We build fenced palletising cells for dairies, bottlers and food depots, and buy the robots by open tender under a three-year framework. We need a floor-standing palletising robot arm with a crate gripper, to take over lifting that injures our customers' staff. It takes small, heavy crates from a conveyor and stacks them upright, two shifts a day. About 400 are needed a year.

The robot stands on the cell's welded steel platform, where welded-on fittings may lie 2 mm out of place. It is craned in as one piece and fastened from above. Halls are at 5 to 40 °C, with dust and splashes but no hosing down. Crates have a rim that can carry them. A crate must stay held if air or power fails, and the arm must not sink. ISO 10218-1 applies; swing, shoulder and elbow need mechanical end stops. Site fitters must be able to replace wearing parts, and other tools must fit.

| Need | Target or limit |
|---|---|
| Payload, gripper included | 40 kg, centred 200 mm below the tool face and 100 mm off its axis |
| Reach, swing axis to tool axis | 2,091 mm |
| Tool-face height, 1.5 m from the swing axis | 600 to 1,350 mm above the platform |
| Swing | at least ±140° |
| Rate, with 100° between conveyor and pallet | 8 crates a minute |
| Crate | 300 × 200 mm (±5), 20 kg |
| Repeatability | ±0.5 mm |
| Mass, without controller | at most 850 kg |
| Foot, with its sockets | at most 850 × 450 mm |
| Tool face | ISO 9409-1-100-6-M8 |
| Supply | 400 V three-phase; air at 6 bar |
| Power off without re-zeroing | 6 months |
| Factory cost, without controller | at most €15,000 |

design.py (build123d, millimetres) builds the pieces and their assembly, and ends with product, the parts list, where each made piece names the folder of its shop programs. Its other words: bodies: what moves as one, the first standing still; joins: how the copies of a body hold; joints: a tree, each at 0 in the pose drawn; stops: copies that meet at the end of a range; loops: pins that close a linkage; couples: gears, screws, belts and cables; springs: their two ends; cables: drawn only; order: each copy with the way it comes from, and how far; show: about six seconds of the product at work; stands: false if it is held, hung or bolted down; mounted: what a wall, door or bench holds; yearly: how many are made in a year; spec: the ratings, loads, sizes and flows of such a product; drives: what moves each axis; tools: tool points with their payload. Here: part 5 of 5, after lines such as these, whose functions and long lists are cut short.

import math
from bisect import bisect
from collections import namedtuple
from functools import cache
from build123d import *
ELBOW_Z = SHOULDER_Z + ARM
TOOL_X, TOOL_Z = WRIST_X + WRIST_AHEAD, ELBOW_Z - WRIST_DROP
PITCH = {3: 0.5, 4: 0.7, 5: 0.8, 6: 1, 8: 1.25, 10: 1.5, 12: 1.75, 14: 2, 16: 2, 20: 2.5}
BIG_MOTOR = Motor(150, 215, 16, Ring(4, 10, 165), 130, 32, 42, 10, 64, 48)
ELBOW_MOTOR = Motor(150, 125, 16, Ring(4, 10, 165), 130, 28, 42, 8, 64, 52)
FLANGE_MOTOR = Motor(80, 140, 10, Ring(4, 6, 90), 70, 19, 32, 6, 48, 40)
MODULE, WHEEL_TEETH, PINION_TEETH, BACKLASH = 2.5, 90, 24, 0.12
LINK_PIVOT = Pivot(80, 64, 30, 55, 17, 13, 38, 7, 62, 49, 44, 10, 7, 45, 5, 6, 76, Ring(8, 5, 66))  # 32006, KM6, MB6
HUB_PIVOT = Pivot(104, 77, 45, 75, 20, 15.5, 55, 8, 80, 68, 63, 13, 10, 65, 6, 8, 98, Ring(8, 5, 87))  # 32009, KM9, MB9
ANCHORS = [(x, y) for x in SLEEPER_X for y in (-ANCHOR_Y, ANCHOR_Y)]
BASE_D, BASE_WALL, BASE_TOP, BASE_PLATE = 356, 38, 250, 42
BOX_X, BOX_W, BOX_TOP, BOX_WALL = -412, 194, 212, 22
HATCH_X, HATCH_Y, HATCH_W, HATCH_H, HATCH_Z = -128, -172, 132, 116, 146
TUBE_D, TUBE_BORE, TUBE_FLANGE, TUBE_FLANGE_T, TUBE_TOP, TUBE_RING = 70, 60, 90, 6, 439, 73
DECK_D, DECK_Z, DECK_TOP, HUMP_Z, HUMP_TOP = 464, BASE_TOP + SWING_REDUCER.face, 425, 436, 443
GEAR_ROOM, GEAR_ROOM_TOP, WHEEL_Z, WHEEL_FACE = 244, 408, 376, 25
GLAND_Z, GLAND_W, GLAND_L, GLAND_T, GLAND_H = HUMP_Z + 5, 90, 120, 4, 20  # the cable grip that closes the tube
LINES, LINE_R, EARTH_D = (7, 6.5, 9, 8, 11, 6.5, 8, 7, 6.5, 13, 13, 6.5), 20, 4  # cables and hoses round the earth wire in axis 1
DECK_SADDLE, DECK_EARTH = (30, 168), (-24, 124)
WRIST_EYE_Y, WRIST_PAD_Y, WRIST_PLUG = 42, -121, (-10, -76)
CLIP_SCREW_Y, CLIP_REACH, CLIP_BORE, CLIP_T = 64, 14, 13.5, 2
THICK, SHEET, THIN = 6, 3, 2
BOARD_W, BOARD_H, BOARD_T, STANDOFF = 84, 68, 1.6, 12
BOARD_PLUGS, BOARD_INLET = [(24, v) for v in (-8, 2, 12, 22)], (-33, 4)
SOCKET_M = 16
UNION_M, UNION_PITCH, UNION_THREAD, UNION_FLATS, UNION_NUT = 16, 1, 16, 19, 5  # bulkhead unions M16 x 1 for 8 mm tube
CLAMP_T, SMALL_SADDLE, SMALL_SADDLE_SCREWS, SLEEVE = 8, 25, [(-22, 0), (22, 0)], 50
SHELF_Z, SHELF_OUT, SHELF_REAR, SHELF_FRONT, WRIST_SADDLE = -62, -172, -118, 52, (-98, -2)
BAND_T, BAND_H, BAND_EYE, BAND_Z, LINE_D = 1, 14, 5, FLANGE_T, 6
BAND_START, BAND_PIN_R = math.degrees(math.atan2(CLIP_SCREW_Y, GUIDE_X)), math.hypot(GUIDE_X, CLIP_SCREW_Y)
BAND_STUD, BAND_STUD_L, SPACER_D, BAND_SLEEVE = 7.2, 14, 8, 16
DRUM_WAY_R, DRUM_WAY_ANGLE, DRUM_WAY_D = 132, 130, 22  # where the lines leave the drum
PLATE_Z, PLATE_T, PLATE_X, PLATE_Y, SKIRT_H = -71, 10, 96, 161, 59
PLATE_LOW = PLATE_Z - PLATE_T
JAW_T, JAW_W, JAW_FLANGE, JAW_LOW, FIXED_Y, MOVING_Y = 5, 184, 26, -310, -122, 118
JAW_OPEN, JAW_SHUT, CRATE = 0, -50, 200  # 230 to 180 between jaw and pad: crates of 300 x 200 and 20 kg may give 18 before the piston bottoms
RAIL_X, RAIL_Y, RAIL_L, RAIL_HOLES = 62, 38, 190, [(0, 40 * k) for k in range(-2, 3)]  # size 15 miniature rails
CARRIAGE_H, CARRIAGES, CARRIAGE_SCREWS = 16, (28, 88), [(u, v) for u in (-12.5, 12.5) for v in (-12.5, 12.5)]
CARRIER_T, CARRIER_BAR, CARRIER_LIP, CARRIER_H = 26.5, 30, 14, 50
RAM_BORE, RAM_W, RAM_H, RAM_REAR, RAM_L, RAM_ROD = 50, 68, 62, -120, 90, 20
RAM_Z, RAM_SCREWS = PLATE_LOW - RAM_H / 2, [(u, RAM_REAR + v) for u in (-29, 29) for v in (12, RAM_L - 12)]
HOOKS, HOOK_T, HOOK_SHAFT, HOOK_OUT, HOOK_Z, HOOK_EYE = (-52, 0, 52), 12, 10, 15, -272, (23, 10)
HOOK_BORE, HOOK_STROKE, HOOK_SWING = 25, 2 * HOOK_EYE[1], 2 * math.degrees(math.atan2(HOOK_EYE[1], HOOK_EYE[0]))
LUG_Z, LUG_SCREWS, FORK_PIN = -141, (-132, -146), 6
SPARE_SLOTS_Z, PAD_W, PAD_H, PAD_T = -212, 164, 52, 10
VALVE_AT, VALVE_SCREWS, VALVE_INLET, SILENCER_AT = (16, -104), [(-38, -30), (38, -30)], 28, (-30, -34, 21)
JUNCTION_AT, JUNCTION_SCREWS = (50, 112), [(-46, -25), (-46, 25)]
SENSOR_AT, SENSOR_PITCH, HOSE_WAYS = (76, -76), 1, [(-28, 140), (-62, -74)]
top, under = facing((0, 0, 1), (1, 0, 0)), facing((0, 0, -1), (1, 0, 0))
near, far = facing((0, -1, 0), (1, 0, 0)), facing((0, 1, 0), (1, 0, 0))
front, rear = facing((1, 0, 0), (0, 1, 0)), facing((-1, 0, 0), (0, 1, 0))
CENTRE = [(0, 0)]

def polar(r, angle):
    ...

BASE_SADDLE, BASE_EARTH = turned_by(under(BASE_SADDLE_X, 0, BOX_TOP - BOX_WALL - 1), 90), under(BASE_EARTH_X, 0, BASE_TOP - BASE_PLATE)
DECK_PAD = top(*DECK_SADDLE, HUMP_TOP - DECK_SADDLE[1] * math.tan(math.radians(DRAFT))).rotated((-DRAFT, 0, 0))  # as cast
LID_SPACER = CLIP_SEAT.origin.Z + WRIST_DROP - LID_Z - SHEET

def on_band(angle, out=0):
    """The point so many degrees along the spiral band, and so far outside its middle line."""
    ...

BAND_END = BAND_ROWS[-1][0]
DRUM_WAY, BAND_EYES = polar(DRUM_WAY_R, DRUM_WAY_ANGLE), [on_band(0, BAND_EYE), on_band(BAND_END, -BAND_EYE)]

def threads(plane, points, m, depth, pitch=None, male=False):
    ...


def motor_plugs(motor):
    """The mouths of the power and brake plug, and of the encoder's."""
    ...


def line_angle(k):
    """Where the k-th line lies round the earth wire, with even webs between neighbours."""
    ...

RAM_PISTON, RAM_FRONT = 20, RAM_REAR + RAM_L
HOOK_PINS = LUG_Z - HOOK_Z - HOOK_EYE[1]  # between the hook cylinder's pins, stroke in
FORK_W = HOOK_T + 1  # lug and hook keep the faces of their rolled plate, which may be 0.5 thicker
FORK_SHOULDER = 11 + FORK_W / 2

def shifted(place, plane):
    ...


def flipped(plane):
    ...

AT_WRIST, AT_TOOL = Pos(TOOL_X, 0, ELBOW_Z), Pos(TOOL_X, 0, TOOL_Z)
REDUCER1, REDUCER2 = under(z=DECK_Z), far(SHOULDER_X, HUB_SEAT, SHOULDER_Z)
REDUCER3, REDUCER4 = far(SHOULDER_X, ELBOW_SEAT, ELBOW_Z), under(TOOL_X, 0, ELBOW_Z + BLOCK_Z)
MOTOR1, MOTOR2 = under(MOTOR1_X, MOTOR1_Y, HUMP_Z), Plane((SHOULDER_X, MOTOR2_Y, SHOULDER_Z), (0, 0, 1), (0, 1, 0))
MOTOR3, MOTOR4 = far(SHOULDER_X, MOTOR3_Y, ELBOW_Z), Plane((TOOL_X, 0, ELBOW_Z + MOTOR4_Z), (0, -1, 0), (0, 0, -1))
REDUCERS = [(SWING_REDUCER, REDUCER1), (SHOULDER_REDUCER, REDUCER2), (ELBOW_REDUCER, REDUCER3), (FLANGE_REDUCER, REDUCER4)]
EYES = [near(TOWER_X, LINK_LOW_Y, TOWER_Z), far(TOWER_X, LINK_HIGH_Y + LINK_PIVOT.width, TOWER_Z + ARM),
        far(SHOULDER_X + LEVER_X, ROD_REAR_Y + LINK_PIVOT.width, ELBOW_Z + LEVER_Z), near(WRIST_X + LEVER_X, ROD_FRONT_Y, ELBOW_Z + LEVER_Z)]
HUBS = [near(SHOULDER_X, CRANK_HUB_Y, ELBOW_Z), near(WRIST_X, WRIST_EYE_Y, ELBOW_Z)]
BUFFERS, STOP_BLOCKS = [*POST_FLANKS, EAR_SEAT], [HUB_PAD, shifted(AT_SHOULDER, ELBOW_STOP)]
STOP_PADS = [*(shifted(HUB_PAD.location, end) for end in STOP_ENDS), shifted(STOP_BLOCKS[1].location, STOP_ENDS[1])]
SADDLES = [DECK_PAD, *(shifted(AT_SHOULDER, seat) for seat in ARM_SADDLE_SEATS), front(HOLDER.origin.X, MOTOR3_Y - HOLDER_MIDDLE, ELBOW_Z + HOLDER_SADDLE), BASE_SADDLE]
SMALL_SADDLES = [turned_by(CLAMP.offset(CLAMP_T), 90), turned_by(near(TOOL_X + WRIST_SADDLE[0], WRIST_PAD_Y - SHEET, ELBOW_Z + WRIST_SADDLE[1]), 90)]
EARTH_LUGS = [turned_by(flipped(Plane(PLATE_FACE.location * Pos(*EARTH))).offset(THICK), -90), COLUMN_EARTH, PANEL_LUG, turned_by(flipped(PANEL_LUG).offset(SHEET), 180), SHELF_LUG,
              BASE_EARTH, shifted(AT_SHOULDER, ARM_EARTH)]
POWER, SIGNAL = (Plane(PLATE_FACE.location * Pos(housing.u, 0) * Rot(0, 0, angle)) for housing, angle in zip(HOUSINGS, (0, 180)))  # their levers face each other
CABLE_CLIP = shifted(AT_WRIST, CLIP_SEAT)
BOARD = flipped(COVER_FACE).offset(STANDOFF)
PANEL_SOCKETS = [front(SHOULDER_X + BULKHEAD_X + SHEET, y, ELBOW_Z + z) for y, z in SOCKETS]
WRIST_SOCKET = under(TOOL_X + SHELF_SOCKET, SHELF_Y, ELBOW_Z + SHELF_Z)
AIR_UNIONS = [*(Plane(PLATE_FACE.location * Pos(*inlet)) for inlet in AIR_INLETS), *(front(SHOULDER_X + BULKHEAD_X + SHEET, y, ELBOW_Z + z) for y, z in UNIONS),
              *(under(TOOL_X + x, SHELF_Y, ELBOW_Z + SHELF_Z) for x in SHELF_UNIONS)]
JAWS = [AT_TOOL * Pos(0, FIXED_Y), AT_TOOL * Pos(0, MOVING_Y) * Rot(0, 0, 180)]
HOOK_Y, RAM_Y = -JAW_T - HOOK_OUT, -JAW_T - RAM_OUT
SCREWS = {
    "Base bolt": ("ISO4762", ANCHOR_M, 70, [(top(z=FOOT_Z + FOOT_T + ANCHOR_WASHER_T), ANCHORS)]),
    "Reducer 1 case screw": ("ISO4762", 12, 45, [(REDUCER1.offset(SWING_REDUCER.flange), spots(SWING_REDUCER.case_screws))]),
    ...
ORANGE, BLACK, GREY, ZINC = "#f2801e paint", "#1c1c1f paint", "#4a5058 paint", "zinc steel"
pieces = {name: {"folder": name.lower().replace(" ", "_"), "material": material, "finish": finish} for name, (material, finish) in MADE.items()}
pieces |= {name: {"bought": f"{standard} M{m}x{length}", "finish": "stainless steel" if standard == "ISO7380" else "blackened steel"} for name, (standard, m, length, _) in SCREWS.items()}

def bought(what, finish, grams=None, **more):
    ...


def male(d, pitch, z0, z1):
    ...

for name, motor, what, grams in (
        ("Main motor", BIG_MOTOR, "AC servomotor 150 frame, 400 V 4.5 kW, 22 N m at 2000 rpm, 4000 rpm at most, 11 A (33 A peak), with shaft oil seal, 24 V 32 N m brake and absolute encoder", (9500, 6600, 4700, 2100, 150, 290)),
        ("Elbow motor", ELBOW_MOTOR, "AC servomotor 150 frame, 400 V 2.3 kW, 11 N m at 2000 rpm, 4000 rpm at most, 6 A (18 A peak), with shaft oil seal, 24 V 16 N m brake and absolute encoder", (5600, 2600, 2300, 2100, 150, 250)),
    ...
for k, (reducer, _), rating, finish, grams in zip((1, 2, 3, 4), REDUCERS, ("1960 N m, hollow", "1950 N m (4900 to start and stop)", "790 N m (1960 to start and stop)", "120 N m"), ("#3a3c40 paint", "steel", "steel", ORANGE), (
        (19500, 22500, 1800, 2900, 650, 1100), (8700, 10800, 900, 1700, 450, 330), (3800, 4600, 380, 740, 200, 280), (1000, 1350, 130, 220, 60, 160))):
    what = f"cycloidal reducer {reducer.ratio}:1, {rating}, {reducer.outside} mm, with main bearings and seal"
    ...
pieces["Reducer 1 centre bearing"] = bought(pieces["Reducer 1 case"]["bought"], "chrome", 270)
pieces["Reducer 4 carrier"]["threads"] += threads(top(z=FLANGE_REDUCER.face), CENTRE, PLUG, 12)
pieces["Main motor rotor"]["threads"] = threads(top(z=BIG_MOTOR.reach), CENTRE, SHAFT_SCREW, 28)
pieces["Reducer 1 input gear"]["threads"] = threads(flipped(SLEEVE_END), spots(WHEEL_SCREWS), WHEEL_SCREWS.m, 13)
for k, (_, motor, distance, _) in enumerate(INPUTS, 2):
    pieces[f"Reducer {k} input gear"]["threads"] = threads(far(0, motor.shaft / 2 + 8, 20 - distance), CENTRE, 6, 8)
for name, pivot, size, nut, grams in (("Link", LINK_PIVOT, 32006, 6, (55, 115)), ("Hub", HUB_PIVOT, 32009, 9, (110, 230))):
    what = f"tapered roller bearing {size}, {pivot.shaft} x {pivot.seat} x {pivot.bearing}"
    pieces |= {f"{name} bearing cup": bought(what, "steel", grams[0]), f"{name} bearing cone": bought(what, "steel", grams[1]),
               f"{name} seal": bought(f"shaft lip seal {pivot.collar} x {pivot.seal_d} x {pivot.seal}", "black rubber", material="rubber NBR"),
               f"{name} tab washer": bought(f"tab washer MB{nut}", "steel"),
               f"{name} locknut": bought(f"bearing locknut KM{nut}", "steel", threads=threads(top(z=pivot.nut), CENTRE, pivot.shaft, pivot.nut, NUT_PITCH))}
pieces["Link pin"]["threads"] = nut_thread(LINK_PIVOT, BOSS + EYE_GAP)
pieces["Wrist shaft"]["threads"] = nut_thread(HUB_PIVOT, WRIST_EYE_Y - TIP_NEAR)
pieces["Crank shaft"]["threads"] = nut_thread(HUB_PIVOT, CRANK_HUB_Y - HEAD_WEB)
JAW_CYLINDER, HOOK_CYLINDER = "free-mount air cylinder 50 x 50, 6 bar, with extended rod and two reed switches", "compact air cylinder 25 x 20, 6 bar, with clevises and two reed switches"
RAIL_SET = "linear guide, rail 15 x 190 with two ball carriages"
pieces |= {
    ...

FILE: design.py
    "Base connector": bought("heavy connector size 16B, sealed bulkhead housing with lever; modules of 3 + 3 x 40 A 690 V, 6 x 16 A 500 V and 12 x 10 A, and earth", "#8d9094 paint", 340),
    "Signal connector": bought("heavy connector size 10B, sealed and screened bulkhead housing with lever; 42 contacts of 10 A", "#8d9094 paint", 270),
    "Earth lug": bought("earth ring terminal M6 with toothed lock washer", "tin", material="copper"), "Earth nut": {"bought": "ISO4035 M6"},
    "Cable grip": bought("split flanged cable gland for 13 lines, with rubber inserts and gasket, IP65", "black plastic", 110),
    "Tube bush": bought(f"polyamide bell-mouth bush for a {TUBE_BORE} mm tube", "black plastic", 40, material="PA6"), "Cable clip": bought("rubber-lined clip DIN 3016, 13 mm", ZINC, 8),
    "Drum grommet": bought(f"split cable grommet for a {DRUM_WAY_D} mm hole in {THIN} mm sheet", "black rubber", 4, material="rubber NBR"),
    "Carrier band": bought(f"flat spiral spring of strip {BAND_H} x {BAND_T}, with two eyes", "stainless steel", 300, material="stainless spring steel 301"),
    "Band stud": bought(f"blind self-clinching standoff M5 x {BAND_STUD_L}", ZINC, 3),
    "Band sleeve": bought(f"spacer sleeve for M5, {SPACER_D} x {BAND_SLEEVE}", ZINC, 4), "Lid spacer": bought(f"spacer sleeve for M4, {SPACER_D} x {LID_SPACER:g}", ZINC, 2),
    "Standoff": bought(f"blind self-clinching standoff M3 x {STANDOFF}", ZINC, 1, threads=threads(top(z=STANDOFF), CENTRE, 3, 6.5)),
    "Saddle nut": {"bought": "ISO7040 M5"},
    "Saddle": bought("saddle clamp DIN 1597, 50 mm", ZINC, 60), "Small saddle": bought("saddle clamp DIN 1597, 25 mm", ZINC, 25),
    **{name: bought(f"circular panel socket M16 with its plug, {kind}", "#2a2c2e plastic", 70, threads=[male(SOCKET_M, 1.5, 0, -13)]) for name, kind in (
        ("Power socket", "power coding, 6 contacts and earth, 630 V 9 A"), ("Encoder socket", "8 contacts, keyed at 20 degrees, 60 V"), ("Socket", "12 contacts, keyed at 80 degrees, 60 V"))},
    "Spare socket": bought("circular panel socket M16 with protective cap, for a fieldbus", "#d23c46 plastic", 45, threads=[male(SOCKET_M, 1.5, 0, -13)]),
    "Socket nut": {"bought": f"ISO4035 M{SOCKET_M}x1.5"},
    "Union nut": bought(f"bulkhead lock nut M{UNION_M} x {UNION_PITCH}, {UNION_FLATS} across flats", "nickel", 5, threads=threads(top(z=UNION_NUT), CENTRE, UNION_M, UNION_NUT, UNION_PITCH)),
    "Air union": bought(f"push-in bulkhead union M{UNION_M} x {UNION_PITCH} for 8 mm tube, 10 bar", "nickel", 35, threads=[male(UNION_M, UNION_PITCH, 0, -UNION_THREAD)]),
    "Rail": bought(RAIL_SET, "steel", 200), "Carriage": bought(RAIL_SET, "steel", 92, threads=threads(top(z=CARRIAGE_H), CARRIAGE_SCREWS, 3, 4)),
    "Jaw cylinder": bought(JAW_CYLINDER, "aluminium", 720), "Jaw rod": bought(JAW_CYLINDER, "chrome", 480, threads=threads(far(y=MOVING_Y - CARRIER_BAR), CENTRE, 8, 15)),
    "Hook cylinder": bought(HOOK_CYLINDER, "aluminium", 230, threads=threads(rear(-11), CENTRE, 5, 11 - FORK_W / 2)),
    "Hook rod": bought(HOOK_CYLINDER, "chrome", 70, threads=threads(rear(-11, 0, -HOOK_PINS), CENTRE, 5, 11 - FORK_W / 2)),
    "Fork pin": bought("shoulder screw ISO 7379, 6 x M5", "blackened steel", 7, threads=[male(5, PITCH[5], -FORK_SHOULDER, -23)]),
    "Bush": bought("flanged plain bush 10 x 12 x 7", "bronze", 3, material="sintered bronze"), "Clip": {"bought": "DIN6799 8"},
    "Valve manifold": bought("manifold of two 5/2 single-solenoid valves with spring return, 24 V 2 W, with check valves and pressure switch", "#d8dadc paint", 480, threads=threads(rear(*SILENCER_AT), CENTRE, 5, 6)),
    "Silencer": bought("pneumatic silencer M5", "bronze", 3, threads=[male(5, PITCH[5], 0, -5)]),
    "Junction box": bought("sensor and valve distributor box, 24 V, 8 ports", "#b9b8a8 paint", 260),
    "Crate sensor": bought("diffuse light sensor M12 x 1, 24 V", "nickel", 25, threads=[male(12, SENSOR_PITCH, 0, -14)]),
}


def nth(name, *numbers):
    return [f"{name}-{k}" for k in numbers]


def one(*names):
    return [f"{name}-1" for name in names]


def run(name, count, start=1):
    return nth(name, *range(start, start + count))


def heads(name, *seats):
    """The screws of that kind on those of its faces (from 0), or on all."""
    counts = [len(points) for _, points in SCREWS[name][3]]
    return [copy for k in seats or range(len(counts)) for copy in run(name, counts[k], sum(counts[:k]) + 1)]


def motor_body(name, k=1):
    return [*(f"{name} {part}-{k}" for part in ("case", "stator", "brake", "encoder", "lip seal")), *run(f"{name} bearing", 2, 2 * k - 1)]


def reducer_case(k):
    return [*one(f"Reducer {k} case", f"Reducer {k} lip seal"), *run(f"Reducer {k} main bearing", 2)]


def reducer_carrier(k):
    return [f"Reducer {k} carrier-1", *run(f"Reducer {k} cycloid disc", 2), *run(f"Reducer {k} crankshaft", 3), *(one("Reducer 1 centre bearing") if k == 1 else [])]


def case_side(k):
    return [*reducer_case(k), f"Reducer {k} O-ring-1", *heads(f"Reducer {k} case screw")]


def carrier_side(k):
    return [*reducer_carrier(k), *heads(f"Reducer {k} carrier screw"), ("Dowel 10-1", "Dowel 10-2", "Dowel 8-1", "Dowel 5-1")[k - 1]]


def eye_side(size, k):
    return [*run(f"{size} bearing cup", 2, 2 * k - 1), f"{size} seal-{k}", f"{size} cap-{k}", *heads(f"{size} cap screw", k - 1), *([f"Vent screw-{k}"] if size == "Hub" else [])]


def shaft_side(size, k):
    return [*run(f"{size} bearing cone", 2, 2 * k - 1), f"{size} tab washer-{k}", f"{size} locknut-{k}", *([f"Link pin-{k}", *heads("Pin screw", k - 1)] if size == "Link" else [])]


def stop_set(k, *pads):
    return [f"Stop block-{k}", *heads("Stop block screw", k - 1), *nth("Stop pad", *pads), *nth("Stop pad screw", *pads)]


def saddle_set(k):
    return [f"Saddle-{k}", *heads("Saddle screw", k - 1)]


bodies = {
    "base": [*run("Sleeper", 2), *run("Cross bar", 2), *one("Base")],
    "column": [*one("Column", "Tube seal", "Wheel bearing outer ring", "Wave washer", "Cable grip", "Buffer", "Tower screw"), *case_side(1), *case_side(2), *motor_body("Main motor", 1), *motor_body("Main motor", 2), *heads("Motor screw"), *run("Motor O-ring", 2),
               *run("Oil plug", 4), "Stop dog-1", "Earth stud-2", "Earth lug-2", *heads("Buffer screw", 2), *saddle_set(1), *shaft_side("Link", 1), *stop_set(1, 1, 2), *heads("Cable grip screw")],
    "swing wheel": [*one("Swing wheel", "Reducer 1 input gear", "Wheel bearing inner ring"), *heads("Wheel screw")],
    "swing rotor": one("Main motor rotor", "Swing pinion", "Pinion washer", "Pinion screw"),
    "shoulder rotor": ["Main motor rotor-2", "Reducer 2 input gear-1", "Gear set screw-1"],
    "lower arm": [*one("Lower arm", "Rating plate", "Crank shaft"), *carrier_side(2), *carrier_side(3), "Arm dog-1", "Earth stud-6", "Earth lug-7", *stop_set(2, 3), *saddle_set(2), *saddle_set(3), *shaft_side("Hub", 1)],
    "forearm": [*one("Forearm", "Encoder guard", "Sleeve holder", "Connector panel", "Clamp plate", "Small saddle", "Spare socket", "Wrist shaft"), *case_side(3), *motor_body("Elbow motor"),
                *one("Rise dog", "Dog sleeve", "Name plate", "Grease nipple", "Encoder socket", "Power socket", "Socket"),
                *heads("Motor 3 screw"), "Motor O-ring-3", *nth("Oil plug", 5, 6), *saddle_set(4), *run("Socket nut", 4), *nth("Air union", 3, 4), *nth("Union nut", 3, 4),
                "Earth stud-3", "Earth nut-2", *nth("Earth lug", 3, 4), *heads("Small saddle screw"), *shaft_side("Hub", 2), *(c for name in ("Guard screw", "Holder screw", "Panel screw", "Clamp plate screw", "Wrist shaft screw", "Grease plug") for c in heads(name))],
    "elbow rotor": ["Elbow motor rotor-1", "Reducer 3 input gear-1", "Gear set screw-2"],
    "rear link": ["Rear link-1", *eye_side("Link", 1), *eye_side("Link", 2)],
    "bell crank": ["Bell crank-1", *eye_side("Hub", 1), *shaft_side("Link", 2), *shaft_side("Link", 3)],
    "upper rod": ["Upper rod-1", *eye_side("Link", 3), *eye_side("Link", 4)],
    "wrist": [*one("Wrist housing", "Wrist bracket", "Cable guide", "Cable clip", "Cable clip screw", "Band sleeve", "Drum lid", "Port cover", "Motor 4 O-ring"), *run("Lid spacer", 2),
              *case_side(4), *motor_body("Flange motor"), *eye_side("Hub", 2), *shaft_side("Link", 4), *nth("Oil plug", 7, 8),
              "Small saddle-2", *heads("Wrist saddle screw"), *run("Saddle nut", 2), "Earth stud-4", "Earth nut-3", "Earth lug-5", "Socket-2", "Socket nut-5", *nth("Air union", 5, 6), *nth("Union nut", 5, 6),
              *(c for name in ("Motor 4 screw", "Wrist bracket screw", "Guide screw", "Lid screw", "Port cover screw") for c in heads(name))],
    "flange rotor": ["Flange motor rotor-1", "Reducer 4 input gear-1", "Gear set screw-3"],

    "gripper": [*one("Tool flange", "Tool dowel", "Adapter", "Drum floor", "Drum wall", "Drum deck", "Band stud", "Carrier band", "Drum grommet"), *carrier_side(4),
                *one("Top plate", "Jaw cylinder", "Fixed jaw", "Valve manifold", "Silencer", "Junction box", "Crate sensor"),
                *run("Skirt", 2), *run("Jaw block", 2), *run("Rail", 2), *run("Bush", 2), "Cylinder lug-1", "Oil plug-10", *heads("Jaw screw", 0),
                *(c for name in ("Tool screw", "Top plate screw", "Jaw block screw", "Rail screw", "Cylinder screw", "Lug screw", "Skirt screw", "Valve screw") for c in heads(name))],
    "jaw": [*one("Moving jaw", "Jaw carrier", "Jaw rod", "Jaw pad", "Rod screw"), *run("Carriage", 4), *heads("Carriage screw"), *heads("Jaw screw", 1)],
    "hooks": ["Hook shaft-1", *run("Hook", 3), *heads("Hook set screw"), *run("Clip", 2)],
    "hook cylinder": ["Hook cylinder-1", "Fork pin-1"],
    "hook rod": ["Hook rod-1", "Fork pin-2"],
}
X, Y, Z = (1, 0, 0), (0, 1, 0), (0, 0, 1)
BACK, NEAR, DOWN = (-1, 0, 0), (0, -1, 0), (0, 0, -1)


def hinge(name, fixed, moves, at, axis, **more):
    return {"name": name, "type": "hinge", "on": fixed, "moves": moves, "at": at, "axis": axis, **more}


HOOK_AXIS, TOP_PIN, LOW_PIN = ((JAWS[0] * Pos(HOOKS[0], y, z)).position for y, z in ((HOOK_Y, HOOK_Z), (RAM_Y, LUG_Z), (RAM_Y, LUG_Z - HOOK_PINS)))
# Buffers lie beyond the limits: the swing's at 157 degrees either way, the shoulder's at 77.5 forward and 44 back, the elbow's at 58 folded.
# The rise dog meets the rod's rear eye with the forearm 22 degrees above level, 14 short of the dead centre.
# Folding, its sleeve meets the lower arm as the lug meets the elbow's pad, and the two share the blow. The flange has no stop.
joints = [
    hinge("swing", "base", "column", (0, 0, DECK_Z), Z, range=[-155, 155]),
    hinge("shoulder", "column", "lower arm", REDUCER2.origin, Y, range=[-30, 75], after={"elbow": 15}),
    hinge("elbow", "lower arm", "forearm", REDUCER3.origin, Y, range=[-75, 55], after={"shoulder": 55}),
    hinge("wrist pivot", "forearm", "wrist", HUBS[1].offset(-HUB_PIVOT.width / 2).origin, Y),
    hinge("flange", "wrist", "gripper", REDUCER4.origin, Z, range=[-350, 350]),
    hinge("rear link pivot", "column", "rear link", EYES[0].offset(-LINK_PIVOT.width / 2).origin, Y),
    hinge("bell crank pivot", "lower arm", "bell crank", HUBS[0].offset(-HUB_PIVOT.width / 2).origin, Y),
    hinge("rod pivot", "bell crank", "upper rod", EYES[2].offset(-LINK_PIVOT.width / 2).origin, Y),
    hinge("swing wheel", "column", "swing wheel", (0, 0, WHEEL_Z), Z),
    hinge("swing rotor", "column", "swing rotor", MOTOR1.origin, Z),
    hinge("shoulder rotor", "column", "shoulder rotor", MOTOR2.origin, Y),
    hinge("elbow rotor", "forearm", "elbow rotor", MOTOR3.origin, Y),
    hinge("flange rotor", "wrist", "flange rotor", MOTOR4.origin, Z),
    {"name": "jaw", "type": "slide", "on": "gripper", "moves": "jaw", "at": (TOOL_X, MOVING_Y, TOOL_Z + RAM_Z), "axis": Y, "range": [JAW_SHUT, JAW_OPEN]},
    hinge("hook shaft", "gripper", "hooks", HOOK_AXIS, X),
    hinge("cylinder pin", "gripper", "hook cylinder", TOP_PIN, X),
    {"name": "hooks", "type": "slide", "on": "hook cylinder", "moves": "hook rod", "at": TOP_PIN - Vector(0, 0, 70), "axis": DOWN, "range": [0, HOOK_STROKE]},
]
loops = [{"between": pair, "at": eye.offset(-LINK_PIVOT.width / 2).origin, "axis": Y} for pair, eye in ((["rear link", "bell crank"], EYES[1]), (["upper rod", "wrist"], EYES[3]))]
loops.append({"between": ["hook rod", "hooks"], "at": LOW_PIN, "axis": X})
stops = [*({"joint": "jaw", "at": end, "between": one("Jaw rod", "Jaw cylinder")} for end in (JAW_SHUT, JAW_OPEN)),
         *({"joint": "hooks", "at": end, "between": one("Hook rod", "Hook cylinder")} for end in (0, HOOK_STROKE))]
# Rated torques are the motor's times the ratio and 0.85, or the reducer's where that is less; the amplifiers hold the peaks to what the reducers bear.
# Only at full reach do weight and payload ask a little more of the shoulder than its rated torque, which holds for the mean over a cycle.
# At 6 bar the jaw's cylinder pulls with 990 N, against 660 N from a 20 kg crate and the jaw when the swing brakes at full speed and reach.
# Each jaw hangs on two rows of screws close to its flanges, which keeps its web at about 150 MPa; the gripper springs less than 2 of the 20 in reserve.
# The hooks' cylinder pushes with 290 N, which is 210 N at the fingers' tips, against 98 N from half a crate.
drives = [
    {"joint": "swing", "by": ["Main motor stator-1", "Main motor rotor-1"], "rated": 1950, "peak": 4000, "speed": 183, "brake": True},
    {"joint": "shoulder", "by": ["Main motor stator-2", "Main motor rotor-2"], "rated": 1950, "peak": 4900, "speed": 153, "brake": True},
    {"joint": "elbow", "by": one("Elbow motor stator", "Elbow motor rotor"), "rated": 790, "peak": 1960, "speed": 212, "brake": True},
    {"joint": "flange", "by": one("Flange motor stator", "Flange motor rotor"), "rated": 115, "peak": 200, "speed": 374, "brake": True},
    {"joint": "jaw", "by": one("Jaw cylinder", "Jaw rod"), "rated": 990, "peak": 990, "speed": 200, "brake": False},
    {"joint": "hooks", "by": one("Hook cylinder", "Hook rod"), "rated": 290, "peak": 290, "speed": 100, "brake": False},
]
couples = [{"follows": follows, "drive": drive, "ratio": sign * reducer.ratio, "between": one(f"Reducer {k} input gear", f"Reducer {k} crankshaft"), "unit": True}
           for k, follows, drive, sign, (reducer, _) in zip((1, 2, 3, 4), ("swing wheel", "shoulder rotor", "elbow rotor", "flange rotor"), ("swing", "shoulder", "elbow", "flange"), (-1, 1, -1, 1), REDUCERS)]
couples.append({"follows": "swing rotor", "drive": "swing wheel", "ratio": -WHEEL_TEETH / PINION_TEETH, "between": one("Swing pinion", "Swing wheel")})

springs = [{"copy": "Carrier band-1", **{end: [body, (TOOL_X + x, y, TOOL_Z + BAND_Z + BAND_H / 2)] for end, body, (x, y) in zip(("from", "to"), ("wrist", "gripper"), BAND_EYES)}}]

LINK_EYES, HUB_EYES = ("Rear link-1", "Rear link-1", "Upper rod-1", "Upper rod-1"), ("Bell crank-1", "Wrist housing-1")
# Plain dowels are m6 pins in H7 holes and standoffs are clinched, all drawn at their nominal size
# The base's floor and the pivots' caps are bedded in sealant, which is left undrawn
joins = [["Rating plate-1", "Lower arm-1", "glue"], ["Jaw pad-1", "Moving jaw-1", "glue"], ["Drum wall-1", "Drum floor-1", "weld"], ["Drum wall-1", "Drum deck-1", "weld"],
         ["Band stud-1", "Drum deck-1", "press"], ["Tube seal-1", "Column-1", "press"], ["Tube bush-1", "Cable tube-1", "press"],
         ["Name plate-1", "Forearm-1", "glue"], ["Wheel bearing inner ring-1", "Swing wheel-1", "press"], *([f"Base pin-{k}", f"Sleeper-{k}", "press"] for k in (1, 2)),
         *([f"Cross bar-{k}", f"Sleeper-{side}", "weld"] for k in (1, 2) for side in (1, 2)),
         *([*one(dog, link), "press"] for dog, link in (("Stop dog", "Column"), ("Arm dog", "Lower arm"), ("Rise dog", "Forearm"), ("Dog sleeve", "Rise dog"))),
         *([copy, "Board cover-1", "press"] for copy in run("Standoff", 4)), *([copy, "Fixed jaw-1", "press"] for copy in run("Bush", 2)),
         ["Dowel 10-1", "Base-1", "press"], ["Dowel 10-2", "Lower arm-1", "press"], ["Dowel 8-1", "Lower arm-1", "press"],
         ["Dowel 5-1", "Tool flange-1", "press"], ["Tool dowel-1", "Adapter-1", "press"]]
for size, eyes in (("Link", LINK_EYES), ("Hub", HUB_EYES)):
    for k, eye in enumerate(eyes, 1):
        joins += [[copy, eye, "press"] for copy in (f"{size} seal-{k}", *run(f"{size} bearing cup", 2, 2 * k - 1))]


# ---------------------------------------------------------------- order of assembly
def put(copies, way=None, travel=60):
    return {"put": [copies] if isinstance(copies, str) else copies, **({"from": tuple(way), "travel": travel} if way is not None else {})}


def tighten(name, *seats):
    length, faces = SCREWS[name][2:]
    return [put(heads(name, k), faces[k][0].z_dir, length + 10) for k in seats or range(len(faces))]


def group(name, way, travel, *steps):
    return [{"group": name, "steps": list(steps)}, put(f"@{name}", way, travel)]


def reducer_steps(k):
    """A reducer with its O-ring."""
    seat = REDUCERS[k - 1][1]
    return [put([*reducer_case(k), *reducer_carrier(k), *(["Reducer 1 input gear-1"] if k == 1 else [])]), put(f"Reducer {k} O-ring-1", -seat.z_dir, 70)]


def motor_steps(k, name, copy, seat):
    """A motor takes its gear and O-ring, and goes onto its seat."""
    gear, ring, bolts = "Swing pinion-1" if k == 1 else f"Reducer {k} input gear-1", "Motor 4 O-ring-1" if k == 4 else f"Motor O-ring-{k}", (f"Motor {k} screw", 0) if k > 2 else ("Motor screw", k - 1)
    lock = [put("Pinion washer-1", seat.z_dir, 30), *tighten("Pinion screw")] if k == 1 else tighten("Gear set screw", k - 2)
    return [*group(f"motor {k}", -seat.z_dir, 110, put([*motor_body(name, copy), f"{name} rotor-{copy}"]), put(ring, seat.z_dir), put(gear, seat.z_dir), *lock), *tighten(*bolts)]


def bearing_steps(size, k, eye):
    """On the bench both cups are pressed in, and the seal shuts the first cone in."""
    return [put(f"{size} bearing cup-{2 * k}", -eye.z_dir, 45), put(f"{size} bearing cup-{2 * k - 1}", eye.z_dir, 40), put(f"{size} bearing cone-{2 * k - 1}", eye.z_dir, 40), put(f"{size} seal-{k}", eye.z_dir, 20)]


def closing_steps(size, k, eye):
    """Once the shaft is in, the second cone slides on and the locknut sets the preload."""
    return [*(put(copy, -eye.z_dir, 45) for copy in (f"{size} bearing cone-{2 * k}", f"{size} tab washer-{k}", f"{size} locknut-{k}")), put(f"{size} cap-{k}", -eye.z_dir, 20), *tighten(f"{size} cap screw", k - 1)]


def pin_steps(k):
    return [put(f"Link pin-{k}", EYES[k - 1].z_dir, 110), *tighten("Pin screw", k - 1), *closing_steps("Link", k, EYES[k - 1])]


def buffer_steps(k):
    return [put(("Swing buffer-1", "Swing buffer-2", "Buffer-1")[k - 1], BUFFERS[k - 1].z_dir, 20), *tighten("Buffer screw", k - 1)]


def stop_steps(k, *pads):
    """A block takes its pads, and goes onto its seat."""
    padding = [step for pad in pads for step in (put(f"Stop pad-{pad}", STOP_PADS[pad - 1].z_dir, 20), *tighten("Stop pad screw", pad - 1))]
    return [*group(f"stop block {k}", STOP_BLOCKS[k - 1].z_dir, 20, put(f"Stop block-{k}"), *padding), *tighten("Stop block screw", k - 1)]


def saddle_steps(k):
    return [put(f"Saddle-{k}", SADDLES[k - 1].z_dir, 20), *tighten("Saddle screw", k - 1)]


def rail_steps():
    """The carriages are slid aside for the screws under them."""
    return [{**put([f"Rail screw-{k + rail}" for k in numbers for rail in (0, len(RAIL_HOLES))], DOWN, 22), "aside": {f"Carriage-{k + 1}": (0, shifts[k % 2], 0) for k in range(4) if shifts[k % 2]}}
            for numbers, shifts in (((1, 2), (-46, -46)), ((3,), (-28, 0)), ((4, 5), (10, 10)))]


order = [
    put(run("Sleeper", 2)), put(run("Cross bar", 2), Z, 60), put(run("Base pin", 2), Z, 30),
    *group("column on base", Z, 100,
           put("Column-1"), put("Tube seal-1", DOWN, 120), put("Wave washer-1", DOWN, 120), put("Stop dog-1", DOWN, 80),
           *group("reducer 1", DOWN, 100, *reducer_steps(1), put("Swing wheel-1", Z), *tighten("Wheel screw"), put(one("Wheel bearing inner ring", "Wheel bearing outer ring"), Z, 30)),
           *tighten("Reducer 1 case screw"), put(one("Tube O-ring", "Drain O-ring"), DOWN, 20), put("Cable tube-1", DOWN, 210),
           *group("base", DOWN, 90, put("Base-1"), put("Dowel 10-1", Z, 30), *buffer_steps(1), *buffer_steps(2), *tighten("Oil plug", 8), put("Earth lug-6", DOWN, 20), *tighten("Earth stud", 4), *saddle_steps(5)),
           *tighten("Reducer 1 carrier screw"), put("Tube bush-1", DOWN, 70), put("Base floor-1", DOWN, 20), *tighten("Floor screw")),
    *({**put(f"Base washer-{k}"), "path": [(0, 0, 20), (0, y, 0)]} for k, (_, y) in enumerate(ANCHORS, 1)), *tighten("Base bolt"),
    put("Connector gasket-1", BACK),
    *group("connector plate", BACK, 60, put("Connector plate-1"), put(one("Base connector", "Signal connector"), BACK), *tighten("Plug base screw"), *tighten("Earth stud", 0), put("Earth lug-1", X), put("Earth nut-1", X),
           put(run("Air union", 2), BACK), put(run("Union nut", 2), X)),
    *tighten("Plate screw"), put("Cover gasket-1", NEAR),
    *group("board cover", NEAR, 60, put("Board cover-1"), put(run("Standoff", 4), NEAR, 20), put("Encoder board-1", Y), *tighten("Board screw")), *tighten("Cover screw"),
    *tighten("Oil plug", 0, 1, 2, 3), put("Earth lug-2", Z), *tighten("Earth stud", 1), put("Cable grip-1", Z, 30), put(heads("Cable grip screw"), Z, 450),
    *stop_steps(1, 1, 2), *tighten("Tower screw"), *buffer_steps(3), *saddle_steps(1), *motor_steps(1, "Main motor", 1, MOTOR1),
    *group("reducer 2", Y, 120, *reducer_steps(2)), *tighten("Reducer 2 case screw"), *motor_steps(2, "Main motor", 2, MOTOR2),
    *group("lower arm", Y, 60, put("Lower arm-1"), put("Dowel 10-2", NEAR, 30), put("Dowel 8-1", NEAR, 90), put("Arm dog-1", NEAR, 80),
           put("Earth lug-7", Y, 20), *tighten("Earth stud", 5), *stop_steps(2, 3), put("Rating plate-1", X, 20)), *tighten("Reducer 2 carrier screw"),
    *group("forearm", NEAR, 110, put("Forearm-1"), put("Rise dog-1", Y, 80), put("Dog sleeve-1", Y, 30), put("Name plate-1", NEAR, 20), put("Grease nipple-1", Z, 20),
           *group("reducer 3", Y, 60, *reducer_steps(3)), *tighten("Reducer 3 case screw"), *tighten("Oil plug", 4, 5)),
    put("Crank shaft-1", Y), *tighten("Reducer 3 carrier screw"), *motor_steps(3, "Elbow motor", 1, MOTOR3),
    *group("bell crank", Y, 100, put("Bell crank-1"), *bearing_steps("Hub", 1, HUBS[0])), *closing_steps("Hub", 1, HUBS[0]),
    *group("wrist shaft", NEAR, 200, put("Wrist shaft-1"), *tighten("Grease plug")), *tighten("Wrist shaft screw"),
    *group("wrist", Y, 260, put("Wrist housing-1"), *bearing_steps("Hub", 2, HUBS[1]), *group("reducer 4", DOWN, 60, *reducer_steps(4)), *tighten("Reducer 4 case screw"), *tighten("Oil plug", 6, 7, 9),
           put("Port cover-1", NEAR, 20), *tighten("Port cover screw"),
           put("Cable guide-1", DOWN), *tighten("Guide screw")),
    *closing_steps("Hub", 2, HUBS[1]), *tighten("Vent screw"),
    *group("rear link", BACK, 200, put("Rear link-1"), *bearing_steps("Link", 1, EYES[0]), *bearing_steps("Link", 2, EYES[1])), *pin_steps(1), *pin_steps(2),
    *group("upper rod", Z, 120, put("Upper rod-1"), *bearing_steps("Link", 3, EYES[2]), *bearing_steps("Link", 4, EYES[3])), *pin_steps(3), *pin_steps(4),
    *motor_steps(4, "Flange motor", 1, MOTOR4), put("Cable clip-1", DOWN, 20), put("Band sleeve-1", DOWN, 20), *tighten("Cable clip screw"),
    *group("tool flange", DOWN, 60, put("Tool flange-1"), put("Dowel 5-1", Z, 30)), *tighten("Reducer 4 carrier screw"),
    put("Encoder guard-1", NEAR, 100), *tighten("Guard screw"), put("Sleeve holder-1", Z), *tighten("Holder screw"), *saddle_steps(2), *saddle_steps(3), *saddle_steps(4),
    *group("connector panel", NEAR, 40, put("Connector panel-1"), put("Earth lug-4", X), *tighten("Earth stud", 2), put("Earth lug-3", BACK), put("Earth nut-2", BACK),
           put("Spare socket-1", X), put(one("Encoder socket", "Power socket", "Socket"), X), put(run("Socket nut", 4), BACK), put(nth("Air union", 3, 4), X), put(nth("Union nut", 3, 4), BACK)),
    *tighten("Panel screw"), put("Clamp plate-1", NEAR), *tighten("Clamp plate screw"), put("Small saddle-1", NEAR), *tighten("Small saddle screw"),
    *group("wrist bracket", NEAR, 60, put("Wrist bracket-1"), *tighten("Earth stud", 3), put("Earth lug-5", Z, 15), put("Earth nut-3", Z, 15), put("Small saddle-2", NEAR), *tighten("Wrist saddle screw"),
           put(run("Saddle nut", 2), Y, 20), put("Socket-2", DOWN), put("Socket nut-5", Z), put(nth("Air union", 5, 6), DOWN), put(nth("Union nut", 5, 6), Z)),
    *tighten("Wrist bracket screw"),
    put(run("Lid spacer", 2), DOWN, 20), put("Drum lid-1", DOWN), *tighten("Lid screw"), *group("adapter", DOWN, 60, put("Adapter-1"), put("Tool dowel-1", Z, 30)),
    *group("drum", DOWN, 120, put("Drum deck-1"), put("Band stud-1", DOWN, 20), put("Drum wall-1", Z), put("Drum floor-1", DOWN, 20), put("Drum grommet-1", DOWN, 20), put("Carrier band-1", Z, 30)),
    *tighten("Tool screw"),
    *group("gripper", DOWN, 80,
           put("Top plate-1"), put([*run("Rail", 2), *run("Carriage", 4)], DOWN), *rail_steps(), put(run("Jaw block", 2), DOWN), *tighten("Jaw block screw"),
           put(one("Jaw cylinder", "Jaw rod"), DOWN), *tighten("Cylinder screw"), put("Jaw carrier-1", DOWN), *tighten("Carriage screw"),
           *group("fixed jaw", NEAR, 60, put("Fixed jaw-1"), put("Bush-1", X, 12), put("Bush-2", BACK, 12), put(run("Hook", 3), NEAR), put("Hook shaft-1", X, 200), put(run("Clip", 2), NEAR, 20),
                  *tighten("Hook set screw"), put("Cylinder lug-1", NEAR), *tighten("Lug screw"), put(one("Hook cylinder", "Hook rod"), NEAR), put(run("Fork pin", 2), X, 24)),
           *group("moving jaw", Y, 60, put("Moving jaw-1"), put("Jaw pad-1", NEAR)), *tighten("Jaw screw"), *tighten("Rod screw"),
           put(one("Valve manifold", "Junction box"), Z), *tighten("Valve screw"), put("Silencer-1", BACK, 15), put("Crate sensor-1", Z), put("Skirt-1", Z, 120), put("Skirt-2", Z, 120), *tighten("Skirt screw")),
    *tighten("Top plate screw"),
]


# ---------------------------------------------------------------- cables and hoses
def stops_on(body, *points):
    """Points of a run: (x, y, z), or (x, y, z, way)."""
    return [(body, Vector(p[:3]), Vector(p[3]) if len(p) > 3 else None) for p in points]


def leaving(body, mouth, lead=10):
    return [(body, mouth.origin, mouth.z_dir), (body, mouth.offset(lead).origin, mouth.z_dir)]


def entering(body, mouth, lead=10):
    return [(body, at, -way) for body, at, way in leaving(body, mouth, lead)[::-1]]


def smooth(stops):
    """A point without a way takes that of the circle through it and its neighbours."""
    pull = lambda a, b: (b[1] - a[1]) / (b[1] - a[1]).length ** 2
    return [(s[0], s[1], (s[2] or pull(stops[k - 1], s) + pull(s, stops[k + 1])).normalized()) for k, s in enumerate(stops)]


def lane(middle, side, r, angle):
    """The run of one cable in a bundle, r from its middle; side is where angle 0 lies at the start."""
    stops, side = [], Vector(side)
    for body, at, way in smooth(middle):
        side = (side - way * side.dot(way)).normalized()
        u, v = polar(r, angle)
        stops.append((body, at + side * u + way.cross(side) * v, way))
    return stops


def cable(d, *runs, finish="black rubber"):
    return {"d": d, "finish": finish, "through": [[body, tuple(at), tuple(way)] for body, at, way in smooth([stop for part in runs for stop in part])]}


def plug_of(motor, seat, k):
    return shifted(seat.location, motor_plugs(motor)[k])


# From its saddle the harness lies in a loose loop round the base's room, and rises through the tube to the grip on the column.
# Its 0.9 m of free length take the swing's twist, at 170 degrees a metre.
BASE_RUN = [*stops_on("base", (*BASE_SADDLE.offset(SLEEVE / 2).origin, X), (-190, 10, 138), (-90, 55, 102), (20, 92, 90), (92, 10, 90), (50, -62, 102), (0, -20, 146), (0, 0, BASE_TOP - BASE_PLATE - 4, Z)),
            *stops_on("column", (0, 0, GLAND_Z - 2, Z), (0, 0, GLAND_Z + GLAND_H, Z))]


def up_the_tube(k):
    """The k-th line; the saddle draws the bundle a little closer."""
    down = [(body, at, -way) for body, at, way in smooth(BASE_RUN)[::-1]]
    stops = lane(down, X, LINE_R, -line_angle(k))[:-1] + lane(down, X, LINE_R - 2, -line_angle(k))[-1:]
    return [(body, at, -way) for body, at, way in stops[::-1]]


def coil(level):
    """Tool cable (level 1) and hose (-1) are taped one above the other to the inside of the band, from the guide's clip to the slot in the deck.
    The band is 2.7 m long and 7 thick with them. From home it winds onto the flange's neck in 480 degrees and opens against the wall in 430."""
    lift, bend, inside, clip_r = level * CLIP_BORE / 4, 32, -(BAND_T + LINE_D) / 2, BAND_PIN_R - CLIP_REACH
    high, low = CABLE_CLIP.origin.Z - TOOL_Z - CLIP_T - CLIP_BORE / 2, BAND_Z + BAND_H / 2
    at = lambda point, z: (TOOL_X + point[0], point[1], TOOL_Z + z + lift)
    ahead = lambda angle: Vector(*polar(1, angle + 90), 0)
    stops = stops_on("wrist", at(polar(80, -72), high + 11), (*at(polar(clip_r + 2, -15), high + 8), ahead(-10) + Vector(0, 0, -0.15)),
                     (*at(polar(clip_r, BAND_START - 30), high), ahead(BAND_START - 30)), (*at(polar(clip_r, BAND_START), high), ahead(BAND_START)))
    for angle in range(60, BAND_END - 90, 40):
        stops += stops_on("wrist" if angle < BAND_END / 2 else "gripper", at(on_band(angle, inside), low))
    hole, mouth = Vector(*DRUM_WAY, 0), low - bend
    return stops + on_gripper((*polar(DRUM_WAY_R, DRUM_WAY_ANGLE - 14), low + lift, ahead(DRUM_WAY_ANGLE - 14)),
                              *((*(hole + ahead(DRUM_WAY_ANGLE) * lift + Vector(0, 0, z)), DOWN) for z in (mouth, mouth - 11)))


def on_gripper(*points):
    return [(body, at + AT_TOOL.position, way) for body, at, way in stops_on("gripper", *points)]


def in_saddle(body, seat, d, way):
    return [(body, seat.offset(d / 2).origin, Vector(way))]


SLEEVE_RUN = [*stops_on("column", *((*DECK_PAD.from_local_coords((0, v, SLEEVE / 2)), DECK_PAD.y_dir) for v in (-22, 0, 22)), (104, 286, 482), (246, 305, 505)),
              *stops_on("lower arm", (402, 245, 665, (-0.12, -0.1, 1)), (335, 236, 768)), *in_saddle("lower arm", SADDLES[1], SLEEVE, Z), *in_saddle("lower arm", SADDLES[2], SLEEVE, Z),
              *stops_on("lower arm", (305, 250, 1420), (302, 290, 1590), (385, 320, 1712), (520, 250, 1716)), *stops_on("forearm", (500, 30, 1668), (372, -78, 1650)),
              *in_saddle("forearm", SADDLES[3], SLEEVE, DOWN), *stops_on("forearm", (*tuple(SADDLES[3].offset(SLEEVE / 2).origin)[:2], ELBOW_Z + 30, DOWN))]
FOREARM_RUN = [*stops_on("forearm", (770, -112, 1535, (1, 0.1, -0.25))), *in_saddle("forearm", SMALL_SADDLES[0], SMALL_SADDLE, X), *stops_on("forearm", (985, -100, 1458)),
               *in_saddle("wrist", SMALL_SADDLES[1], SMALL_SADDLE, X), *stops_on("wrist", (TOOL_X + WRIST_SADDLE[0] + 12, WRIST_PAD_Y - SHEET - SMALL_SADDLE / 2, ELBOW_Z + WRIST_SADDLE[1], X))]


def to_the_elbow(k):
    """The k-th of the eight that go on through the sleeve."""
    x, y = polar(LINE_R, line_angle(k))
    return up_the_tube(k) + stops_on("column", (x - 10, 58 + y / 2, 516 - y / 2, (0.1, 1, 0))) + lane(SLEEVE_RUN, Z, 14, 45 * (3 - k))


def to_the_wrist(k):
    return lane(FOREARM_RUN, Z, 7.5, 72 * k)


def from_base(plug, u, v):
    return leaving("base", flipped(Plane(plug.location * Pos(u, v))).offset(14), 6)


def from_board(k):
    """An encoder's lead runs back along the box and turns into the saddle, which keeps the loop's twist and drag off its plug."""
    back = stops_on("base", (-165, -52, 124, BACK), (-284, -54, 82, BACK), (-330, -28, 122, (0, 0.55, 0.84)))
    return leaving("base", Plane(BOARD.location * Pos(*BOARD_PLUGS[k], BOARD_T)), 55) + lane(back, Z, 5, 90 * k)


def socket_back(seat):
    return flipped(seat).offset(36)


def union_back(seat):
    return flipped(seat).offset(20)


def lug_mouth(k):
    return shifted(EARTH_LUGS[k].location, near(0, -11, 3))


def droop(y, z):
    return stops_on("forearm", (392, y, ELBOW_Z + z, X))


EARTH_WIRE = "#9ab526 plastic"
VALVE_X, JUNCTION_Y = VALVE_AT[0] - 30, JUNCTION_AT[1] - 63
HOOK_PORTS = [(HOOKS[0] - 30, FIXED_Y + RAM_Y, LUG_Z - z, X) for z in (26, 74)]
RAM_PORTS = [(0, y, RAM_Z - RAM_H / 2 - 8, Z) for y in (RAM_REAR + 12, RAM_FRONT - 12)]
# The controller stands in a cabinet of its own, where each rail is fused; its stop button opens the contactor of all four amplifiers and drops the brakes' supply.
# 400 V three-phase, 20 A, from the amplifiers through the 16B power connector: motors 1 and 2 (33 A peak) on 4 x 4 mm2 and a 40 A module each;
# motor 3 (18 A peak) on 4 x 1.5 and motor 4 (6 A peak) on 4 x 0.75, which share the 16 A module.
# 24 V, 4 A, from the brake relay through 8 of that connector's 12 small contacts: a pair in each motor's cable.
# Earth: a core in each motor's cable, and wires between the studs of connector plate, base, column, lower arm, forearm and wrist. Along the forearm that wire runs in black sleeving.
# The 10B signal connector takes 14 conductors for the encoder board, 12 for the tool and 5 for the fieldbus. No plug fits another's socket.
# 5 V, 1 A, from the controller through the signal connector: the encoder board, which feeds the four encoders, passes their RS-485 pairs on and sends the zero positions on a fifth.
# 3.6 V, 0.3 mA, from the board's 2.6 Ah lithium cell: the encoders' turn counters, for a year with the mains off. The board tests the cell under load and reports it.
# 24 V, 2 A, from the controller's I/O through the signal connector: the tool cable to the junction box, for both valves, the reed switches and the crate sensor.
# A fieldbus lead runs from the signal connector to the capped socket on the forearm, for other tools.
# Air, 6 bar: two hoses to the wrist, of which one is spare. From the other a 6 mm hose feeds the manifold; its plug-in reducer is left off
# Without current each valve's spring feeds the holding side: the jaw cylinder's rod end, and the hook cylinder's rear end.
cables = [
    cable(SLEEVE, SLEEVE_RUN, finish="black fabric"),
    cable(13, from_base(POWER, 0, -22), up_the_tube(9), stops_on("column", (34, -34, 560), (80, -66, 664)), entering("column", plug_of(BIG_MOTOR, MOTOR1, 0))),
    cable(13, from_base(POWER, 0, -7), up_the_tube(10), stops_on("column", (62, -58, 530), (122, -140, 570), (124, -290, 610), (165, -345, 690)), entering("column", plug_of(BIG_MOTOR, MOTOR2, 0))),
    cable(11, from_base(POWER, -5, 8), to_the_elbow(4), stops_on("forearm", (345, -112, 1452), (385, -104, 1420), (402, -86, 1440)), entering("forearm", plug_of(ELBOW_MOTOR, MOTOR3, 0))),
    cable(9, from_base(POWER, 6, 8), to_the_elbow(2), droop(-150, -26), entering("forearm", socket_back(PANEL_SOCKETS[2]))),
    cable(EARTH_D, from_base(POWER, 0, 31)[:1], stops_on("base", (BOX_X + 22, -36, HATCH_Z - 30)), entering("base", lug_mouth(0), 4), finish=EARTH_WIRE),
    cable(EARTH_D, leaving("base", lug_mouth(0), 4), stops_on("base", (BOX_X + 30, -24, 112), (-250, 10, 108), (-130, 30, 160), (-74, 38, 192)), entering("base", lug_mouth(5), 4), finish=EARTH_WIRE),
    cable(EARTH_D, leaving("base", lug_mouth(0), 4), stops_on("base", (BOX_X + 40, -20, 130)), BASE_RUN, stops_on("column", (-12, 30, 496), (DECK_EARTH[0], 72, 460)), entering("column", lug_mouth(1), 8), finish=EARTH_WIRE),
    cable(EARTH_D, leaving("column", lug_mouth(1), 8), stops_on("column", (-16, 86, 452), (16, 102, 458)), lane(SLEEVE_RUN, Z, 5, 180)[:8],
          stops_on("lower arm", (246, 232, 900), (208, 226, 872), (198, 216, 800), (214, 209, 776)), entering("lower arm", lug_mouth(6), 4), finish=EARTH_WIRE),
    cable(EARTH_D, leaving("column", lug_mouth(1), 8), stops_on("column", (-16, 82, 452), (16, 98, 461)), SLEEVE_RUN, droop(-122, 30), stops_on("forearm", (470, -122, 1556), (520, -122, 1584)), entering("forearm", lug_mouth(2), 6),
          finish=EARTH_WIRE),
    cable(9, from_base(SIGNAL, 0, -16), stops_on("base", (-310, 30, 104), (-205, -36, 104)), entering("base", Plane(BOARD.location * Pos(*BOARD_INLET, BOARD_T)), 60)),
    cable(6.5, from_board(0), up_the_tube(8), stops_on("column", (6, -36, 560), (70, -62, 655), (100, -112, 680)), entering("column", plug_of(BIG_MOTOR, MOTOR1, 1))),
    cable(6.5, from_board(1), up_the_tube(11), stops_on("column", (70, -48, 515), (132, -130, 545), (135, -290, 580), (172, -335, 690)), entering("column", plug_of(BIG_MOTOR, MOTOR2, 1))),
    cable(6.5, from_board(2), to_the_elbow(5), stops_on("forearm", (322, -135, 1420), (290, -150, 1348), (238, -164, 1362)), entering("forearm", plug_of(ELBOW_MOTOR, MOTOR3, 1))),
    cable(6.5, from_board(3), to_the_elbow(1), droop(-104, 0), stops_on("forearm", (452, -102, 1530)), entering("forearm", socket_back(PANEL_SOCKETS[1]))),
    cable(7, from_base(SIGNAL, 0, 0), to_the_elbow(0), droop(-118, -14), entering("forearm", socket_back(PANEL_SOCKETS[3]))),
    cable(7, from_base(SIGNAL, 0, 14), to_the_elbow(7), droop(-136, 14), stops_on("forearm", (452, -142, 1535)), entering("forearm", socket_back(PANEL_SOCKETS[0]))),
    *(cable(8, leaving("base", union_back(AIR_UNIONS[k]), 10), to_the_elbow(place), droop(y, -38), entering("forearm", union_back(AIR_UNIONS[k + 2]))) for k, place, y in ((0, 3, -138), (1, 6, -124))),
    # along the forearm
    cable(EARTH_D, leaving("forearm", lug_mouth(3), 6), stops_on("forearm", (570, -122, 1584), (660, -120, 1566)), FOREARM_RUN, stops_on("wrist", (1206, -142, 1446), (1204, -148, 1422)), entering("wrist", lug_mouth(4), 4)),
    cable(9, leaving("forearm", PANEL_SOCKETS[2].offset(54)), to_the_wrist(1), stops_on("wrist", (1245, -146, 1496), (1300, -132, 1512), (1310, -88, 1484), (1284, -63, 1476)), entering("wrist", plug_of(FLANGE_MOTOR, MOTOR4, 0))),
    cable(6.5, leaving("forearm", PANEL_SOCKETS[1].offset(54)), to_the_wrist(0), stops_on("wrist", (1232, -124, 1508), (1264, -102, 1572)), entering("wrist", plug_of(FLANGE_MOTOR, MOTOR4, 1))),
    cable(7, leaving("forearm", PANEL_SOCKETS[3].offset(54)), to_the_wrist(4), stops_on("wrist", (1208, -140, 1470)), entering("wrist", socket_back(WRIST_SOCKET), 1)),
    *(cable(8, leaving("forearm", AIR_UNIONS[k + 2].offset(18)), to_the_wrist(k + 2), stops_on("wrist", (x, -150, z)), entering("wrist", union_back(AIR_UNIONS[k + 4]))) for k, x, z in ((0, 1236, 1470), (1, 1264, 1480))),
    # through the drum to the gripper
    cable(LINE_D, leaving("wrist", WRIST_SOCKET.offset(54), 2), stops_on("wrist", (1246, -122, 1326)), coil(1),
          on_gripper((-72, 72, -50), (-52, -4, -52), (-22, -42, -48), (22, -46, -44), (56, -5, -54), (JUNCTION_AT[0] - 16, JUNCTION_Y, PLATE_Z + 16, Y))),
    cable(LINE_D, leaving("wrist", AIR_UNIONS[4].offset(18)), stops_on("wrist", (1270, -130, 1332)), coil(-1),
          on_gripper((-80, 72, -54), (-76, -20, -56), (-60, -68, -57), (VALVE_X - 8, VALVE_AT[1] + VALVE_INLET, PLATE_Z + 13, X))),
    # on the gripper
    *(cable(6, on_gripper((VALVE_X, VALVE_AT[1] - 12 - 12 * k, PLATE_Z + 12, BACK), (-70 - 6 * k, -160, PLATE_Z + 12), (-100 - 7 * k, -178, -100), (-102 - 3 * k, -168, port[2] + 16), port)) for k, port in enumerate(HOOK_PORTS)),

    *(cable(6, on_gripper((VALVE_X, VALVE_AT[1] + 4 * k, PLATE_Z + 22 + 12 * k, BACK), (HOSE_WAYS[1][0], HOSE_WAYS[1][1] - 4 + 8 * k, PLATE_LOW + 4, DOWN), (-56, (port[1] - 70) / 2, -150), (-26, port[1], -178), port), finish="#c9ccd0 plastic")
      for k, port in enumerate(RAM_PORTS)),
    cable(4.5, on_gripper((JUNCTION_AT[0] + 20, JUNCTION_Y, PLATE_Z + 16, NEAR), (64, -20, PLATE_Z + 20), (VALVE_AT[0] + 24, VALVE_AT[1] + 36, PLATE_Z + 38, BACK)), finish="#8d9094 plastic"),
    cable(3.5, on_gripper((JUNCTION_AT[0] - 40, JUNCTION_AT[1] - 12, PLATE_Z + 16, BACK), (-12, 78, PLATE_Z + 26), (14, 50, PLATE_Z + 38), (62, 12, PLATE_Z + 42), (SENSOR_AT[0], SENSOR_AT[1] + 16, PLATE_Z + 46, NEAR),
                          (*SENSOR_AT, PLATE_Z + 30, DOWN)), finish="#8d9094 plastic"),
    cable(3, on_gripper((JUNCTION_AT[0] - 40, JUNCTION_AT[1] + 8, PLATE_Z + 16, BACK), (*HOSE_WAYS[0], PLATE_LOW + 4, DOWN), (-30, 128, PLATE_LOW - 8, NEAR), (-30, 10, PLATE_LOW - 8, NEAR), (-40, -26, PLATE_LOW - 12), (-RAM_W / 2, RAM_FRONT - 26, RAM_Z, (1, -1, -1))), finish="#8d9094 plastic"),
    cable(3, on_gripper((JUNCTION_AT[0] - 40, JUNCTION_AT[1] - 2, PLATE_Z + 10, BACK), (-70, 50, PLATE_Z + 4), (-84, -110, PLATE_Z + 4), (-52, -168, PLATE_Z + 2), (HOOKS[0] + 22, -170, PLATE_Z - 40, DOWN),
                        (HOOKS[0] + 22, FIXED_Y + RAM_Y, LUG_Z - 26, DOWN)), finish="#8d9094 plastic"),
]
product = {
    "name": "Four-axis palletizing robot with crate gripper",
    "yearly": 400,
    "pieces": pieces, "bodies": bodies, "joins": joins, "joints": joints, "loops": loops, "couples": couples, "stops": stops, "springs": springs, "drives": drives, "cables": cables, "order": order,
    "tools": [{"on": "Tool flange-1", "at": (TOOL_X, 0, TOOL_Z), "payload_kg": 40}],  # gripper and crate together
    "stands": False, "mounted": run("Sleeper", 2),  # welded to the steel platform of a fenced cell; the base is pinned to them and bolted from above
    # One cycle: reach down for a crate, grip it, lift, swing to the pallet, set it down, let go and return.
    "show": [{"move": {"swing": -40, "shoulder": 34, "elbow": 8, "jaw": JAW_OPEN}, "seconds": 1.2}, {"move": {"jaw": CRATE - (MOVING_Y - PAD_T - FIXED_Y)}, "seconds": 0.3},
             {"move": {"hooks": HOOK_STROKE}, "seconds": 0.25},
             {"move": {"shoulder": 5, "elbow": -5}, "seconds": 0.8}, {"move": {"swing": 70, "flange": -90}, "seconds": 1.2}, {"move": {"shoulder": 48, "elbow": -20}, "seconds": 0.9},
             {"move": {"hooks": 0}, "seconds": 0.25}, {"move": {"jaw": JAW_OPEN}, "seconds": 0.3}, {"move": {"swing": 0, "shoulder": 0, "elbow": 0, "flange": 0, "jaw": 0}, "seconds": 1.4}],
    "spec": {"grams": 759000, "volts": 400, "mates": [["Tool flange-1", "PCD 100"]]},
}
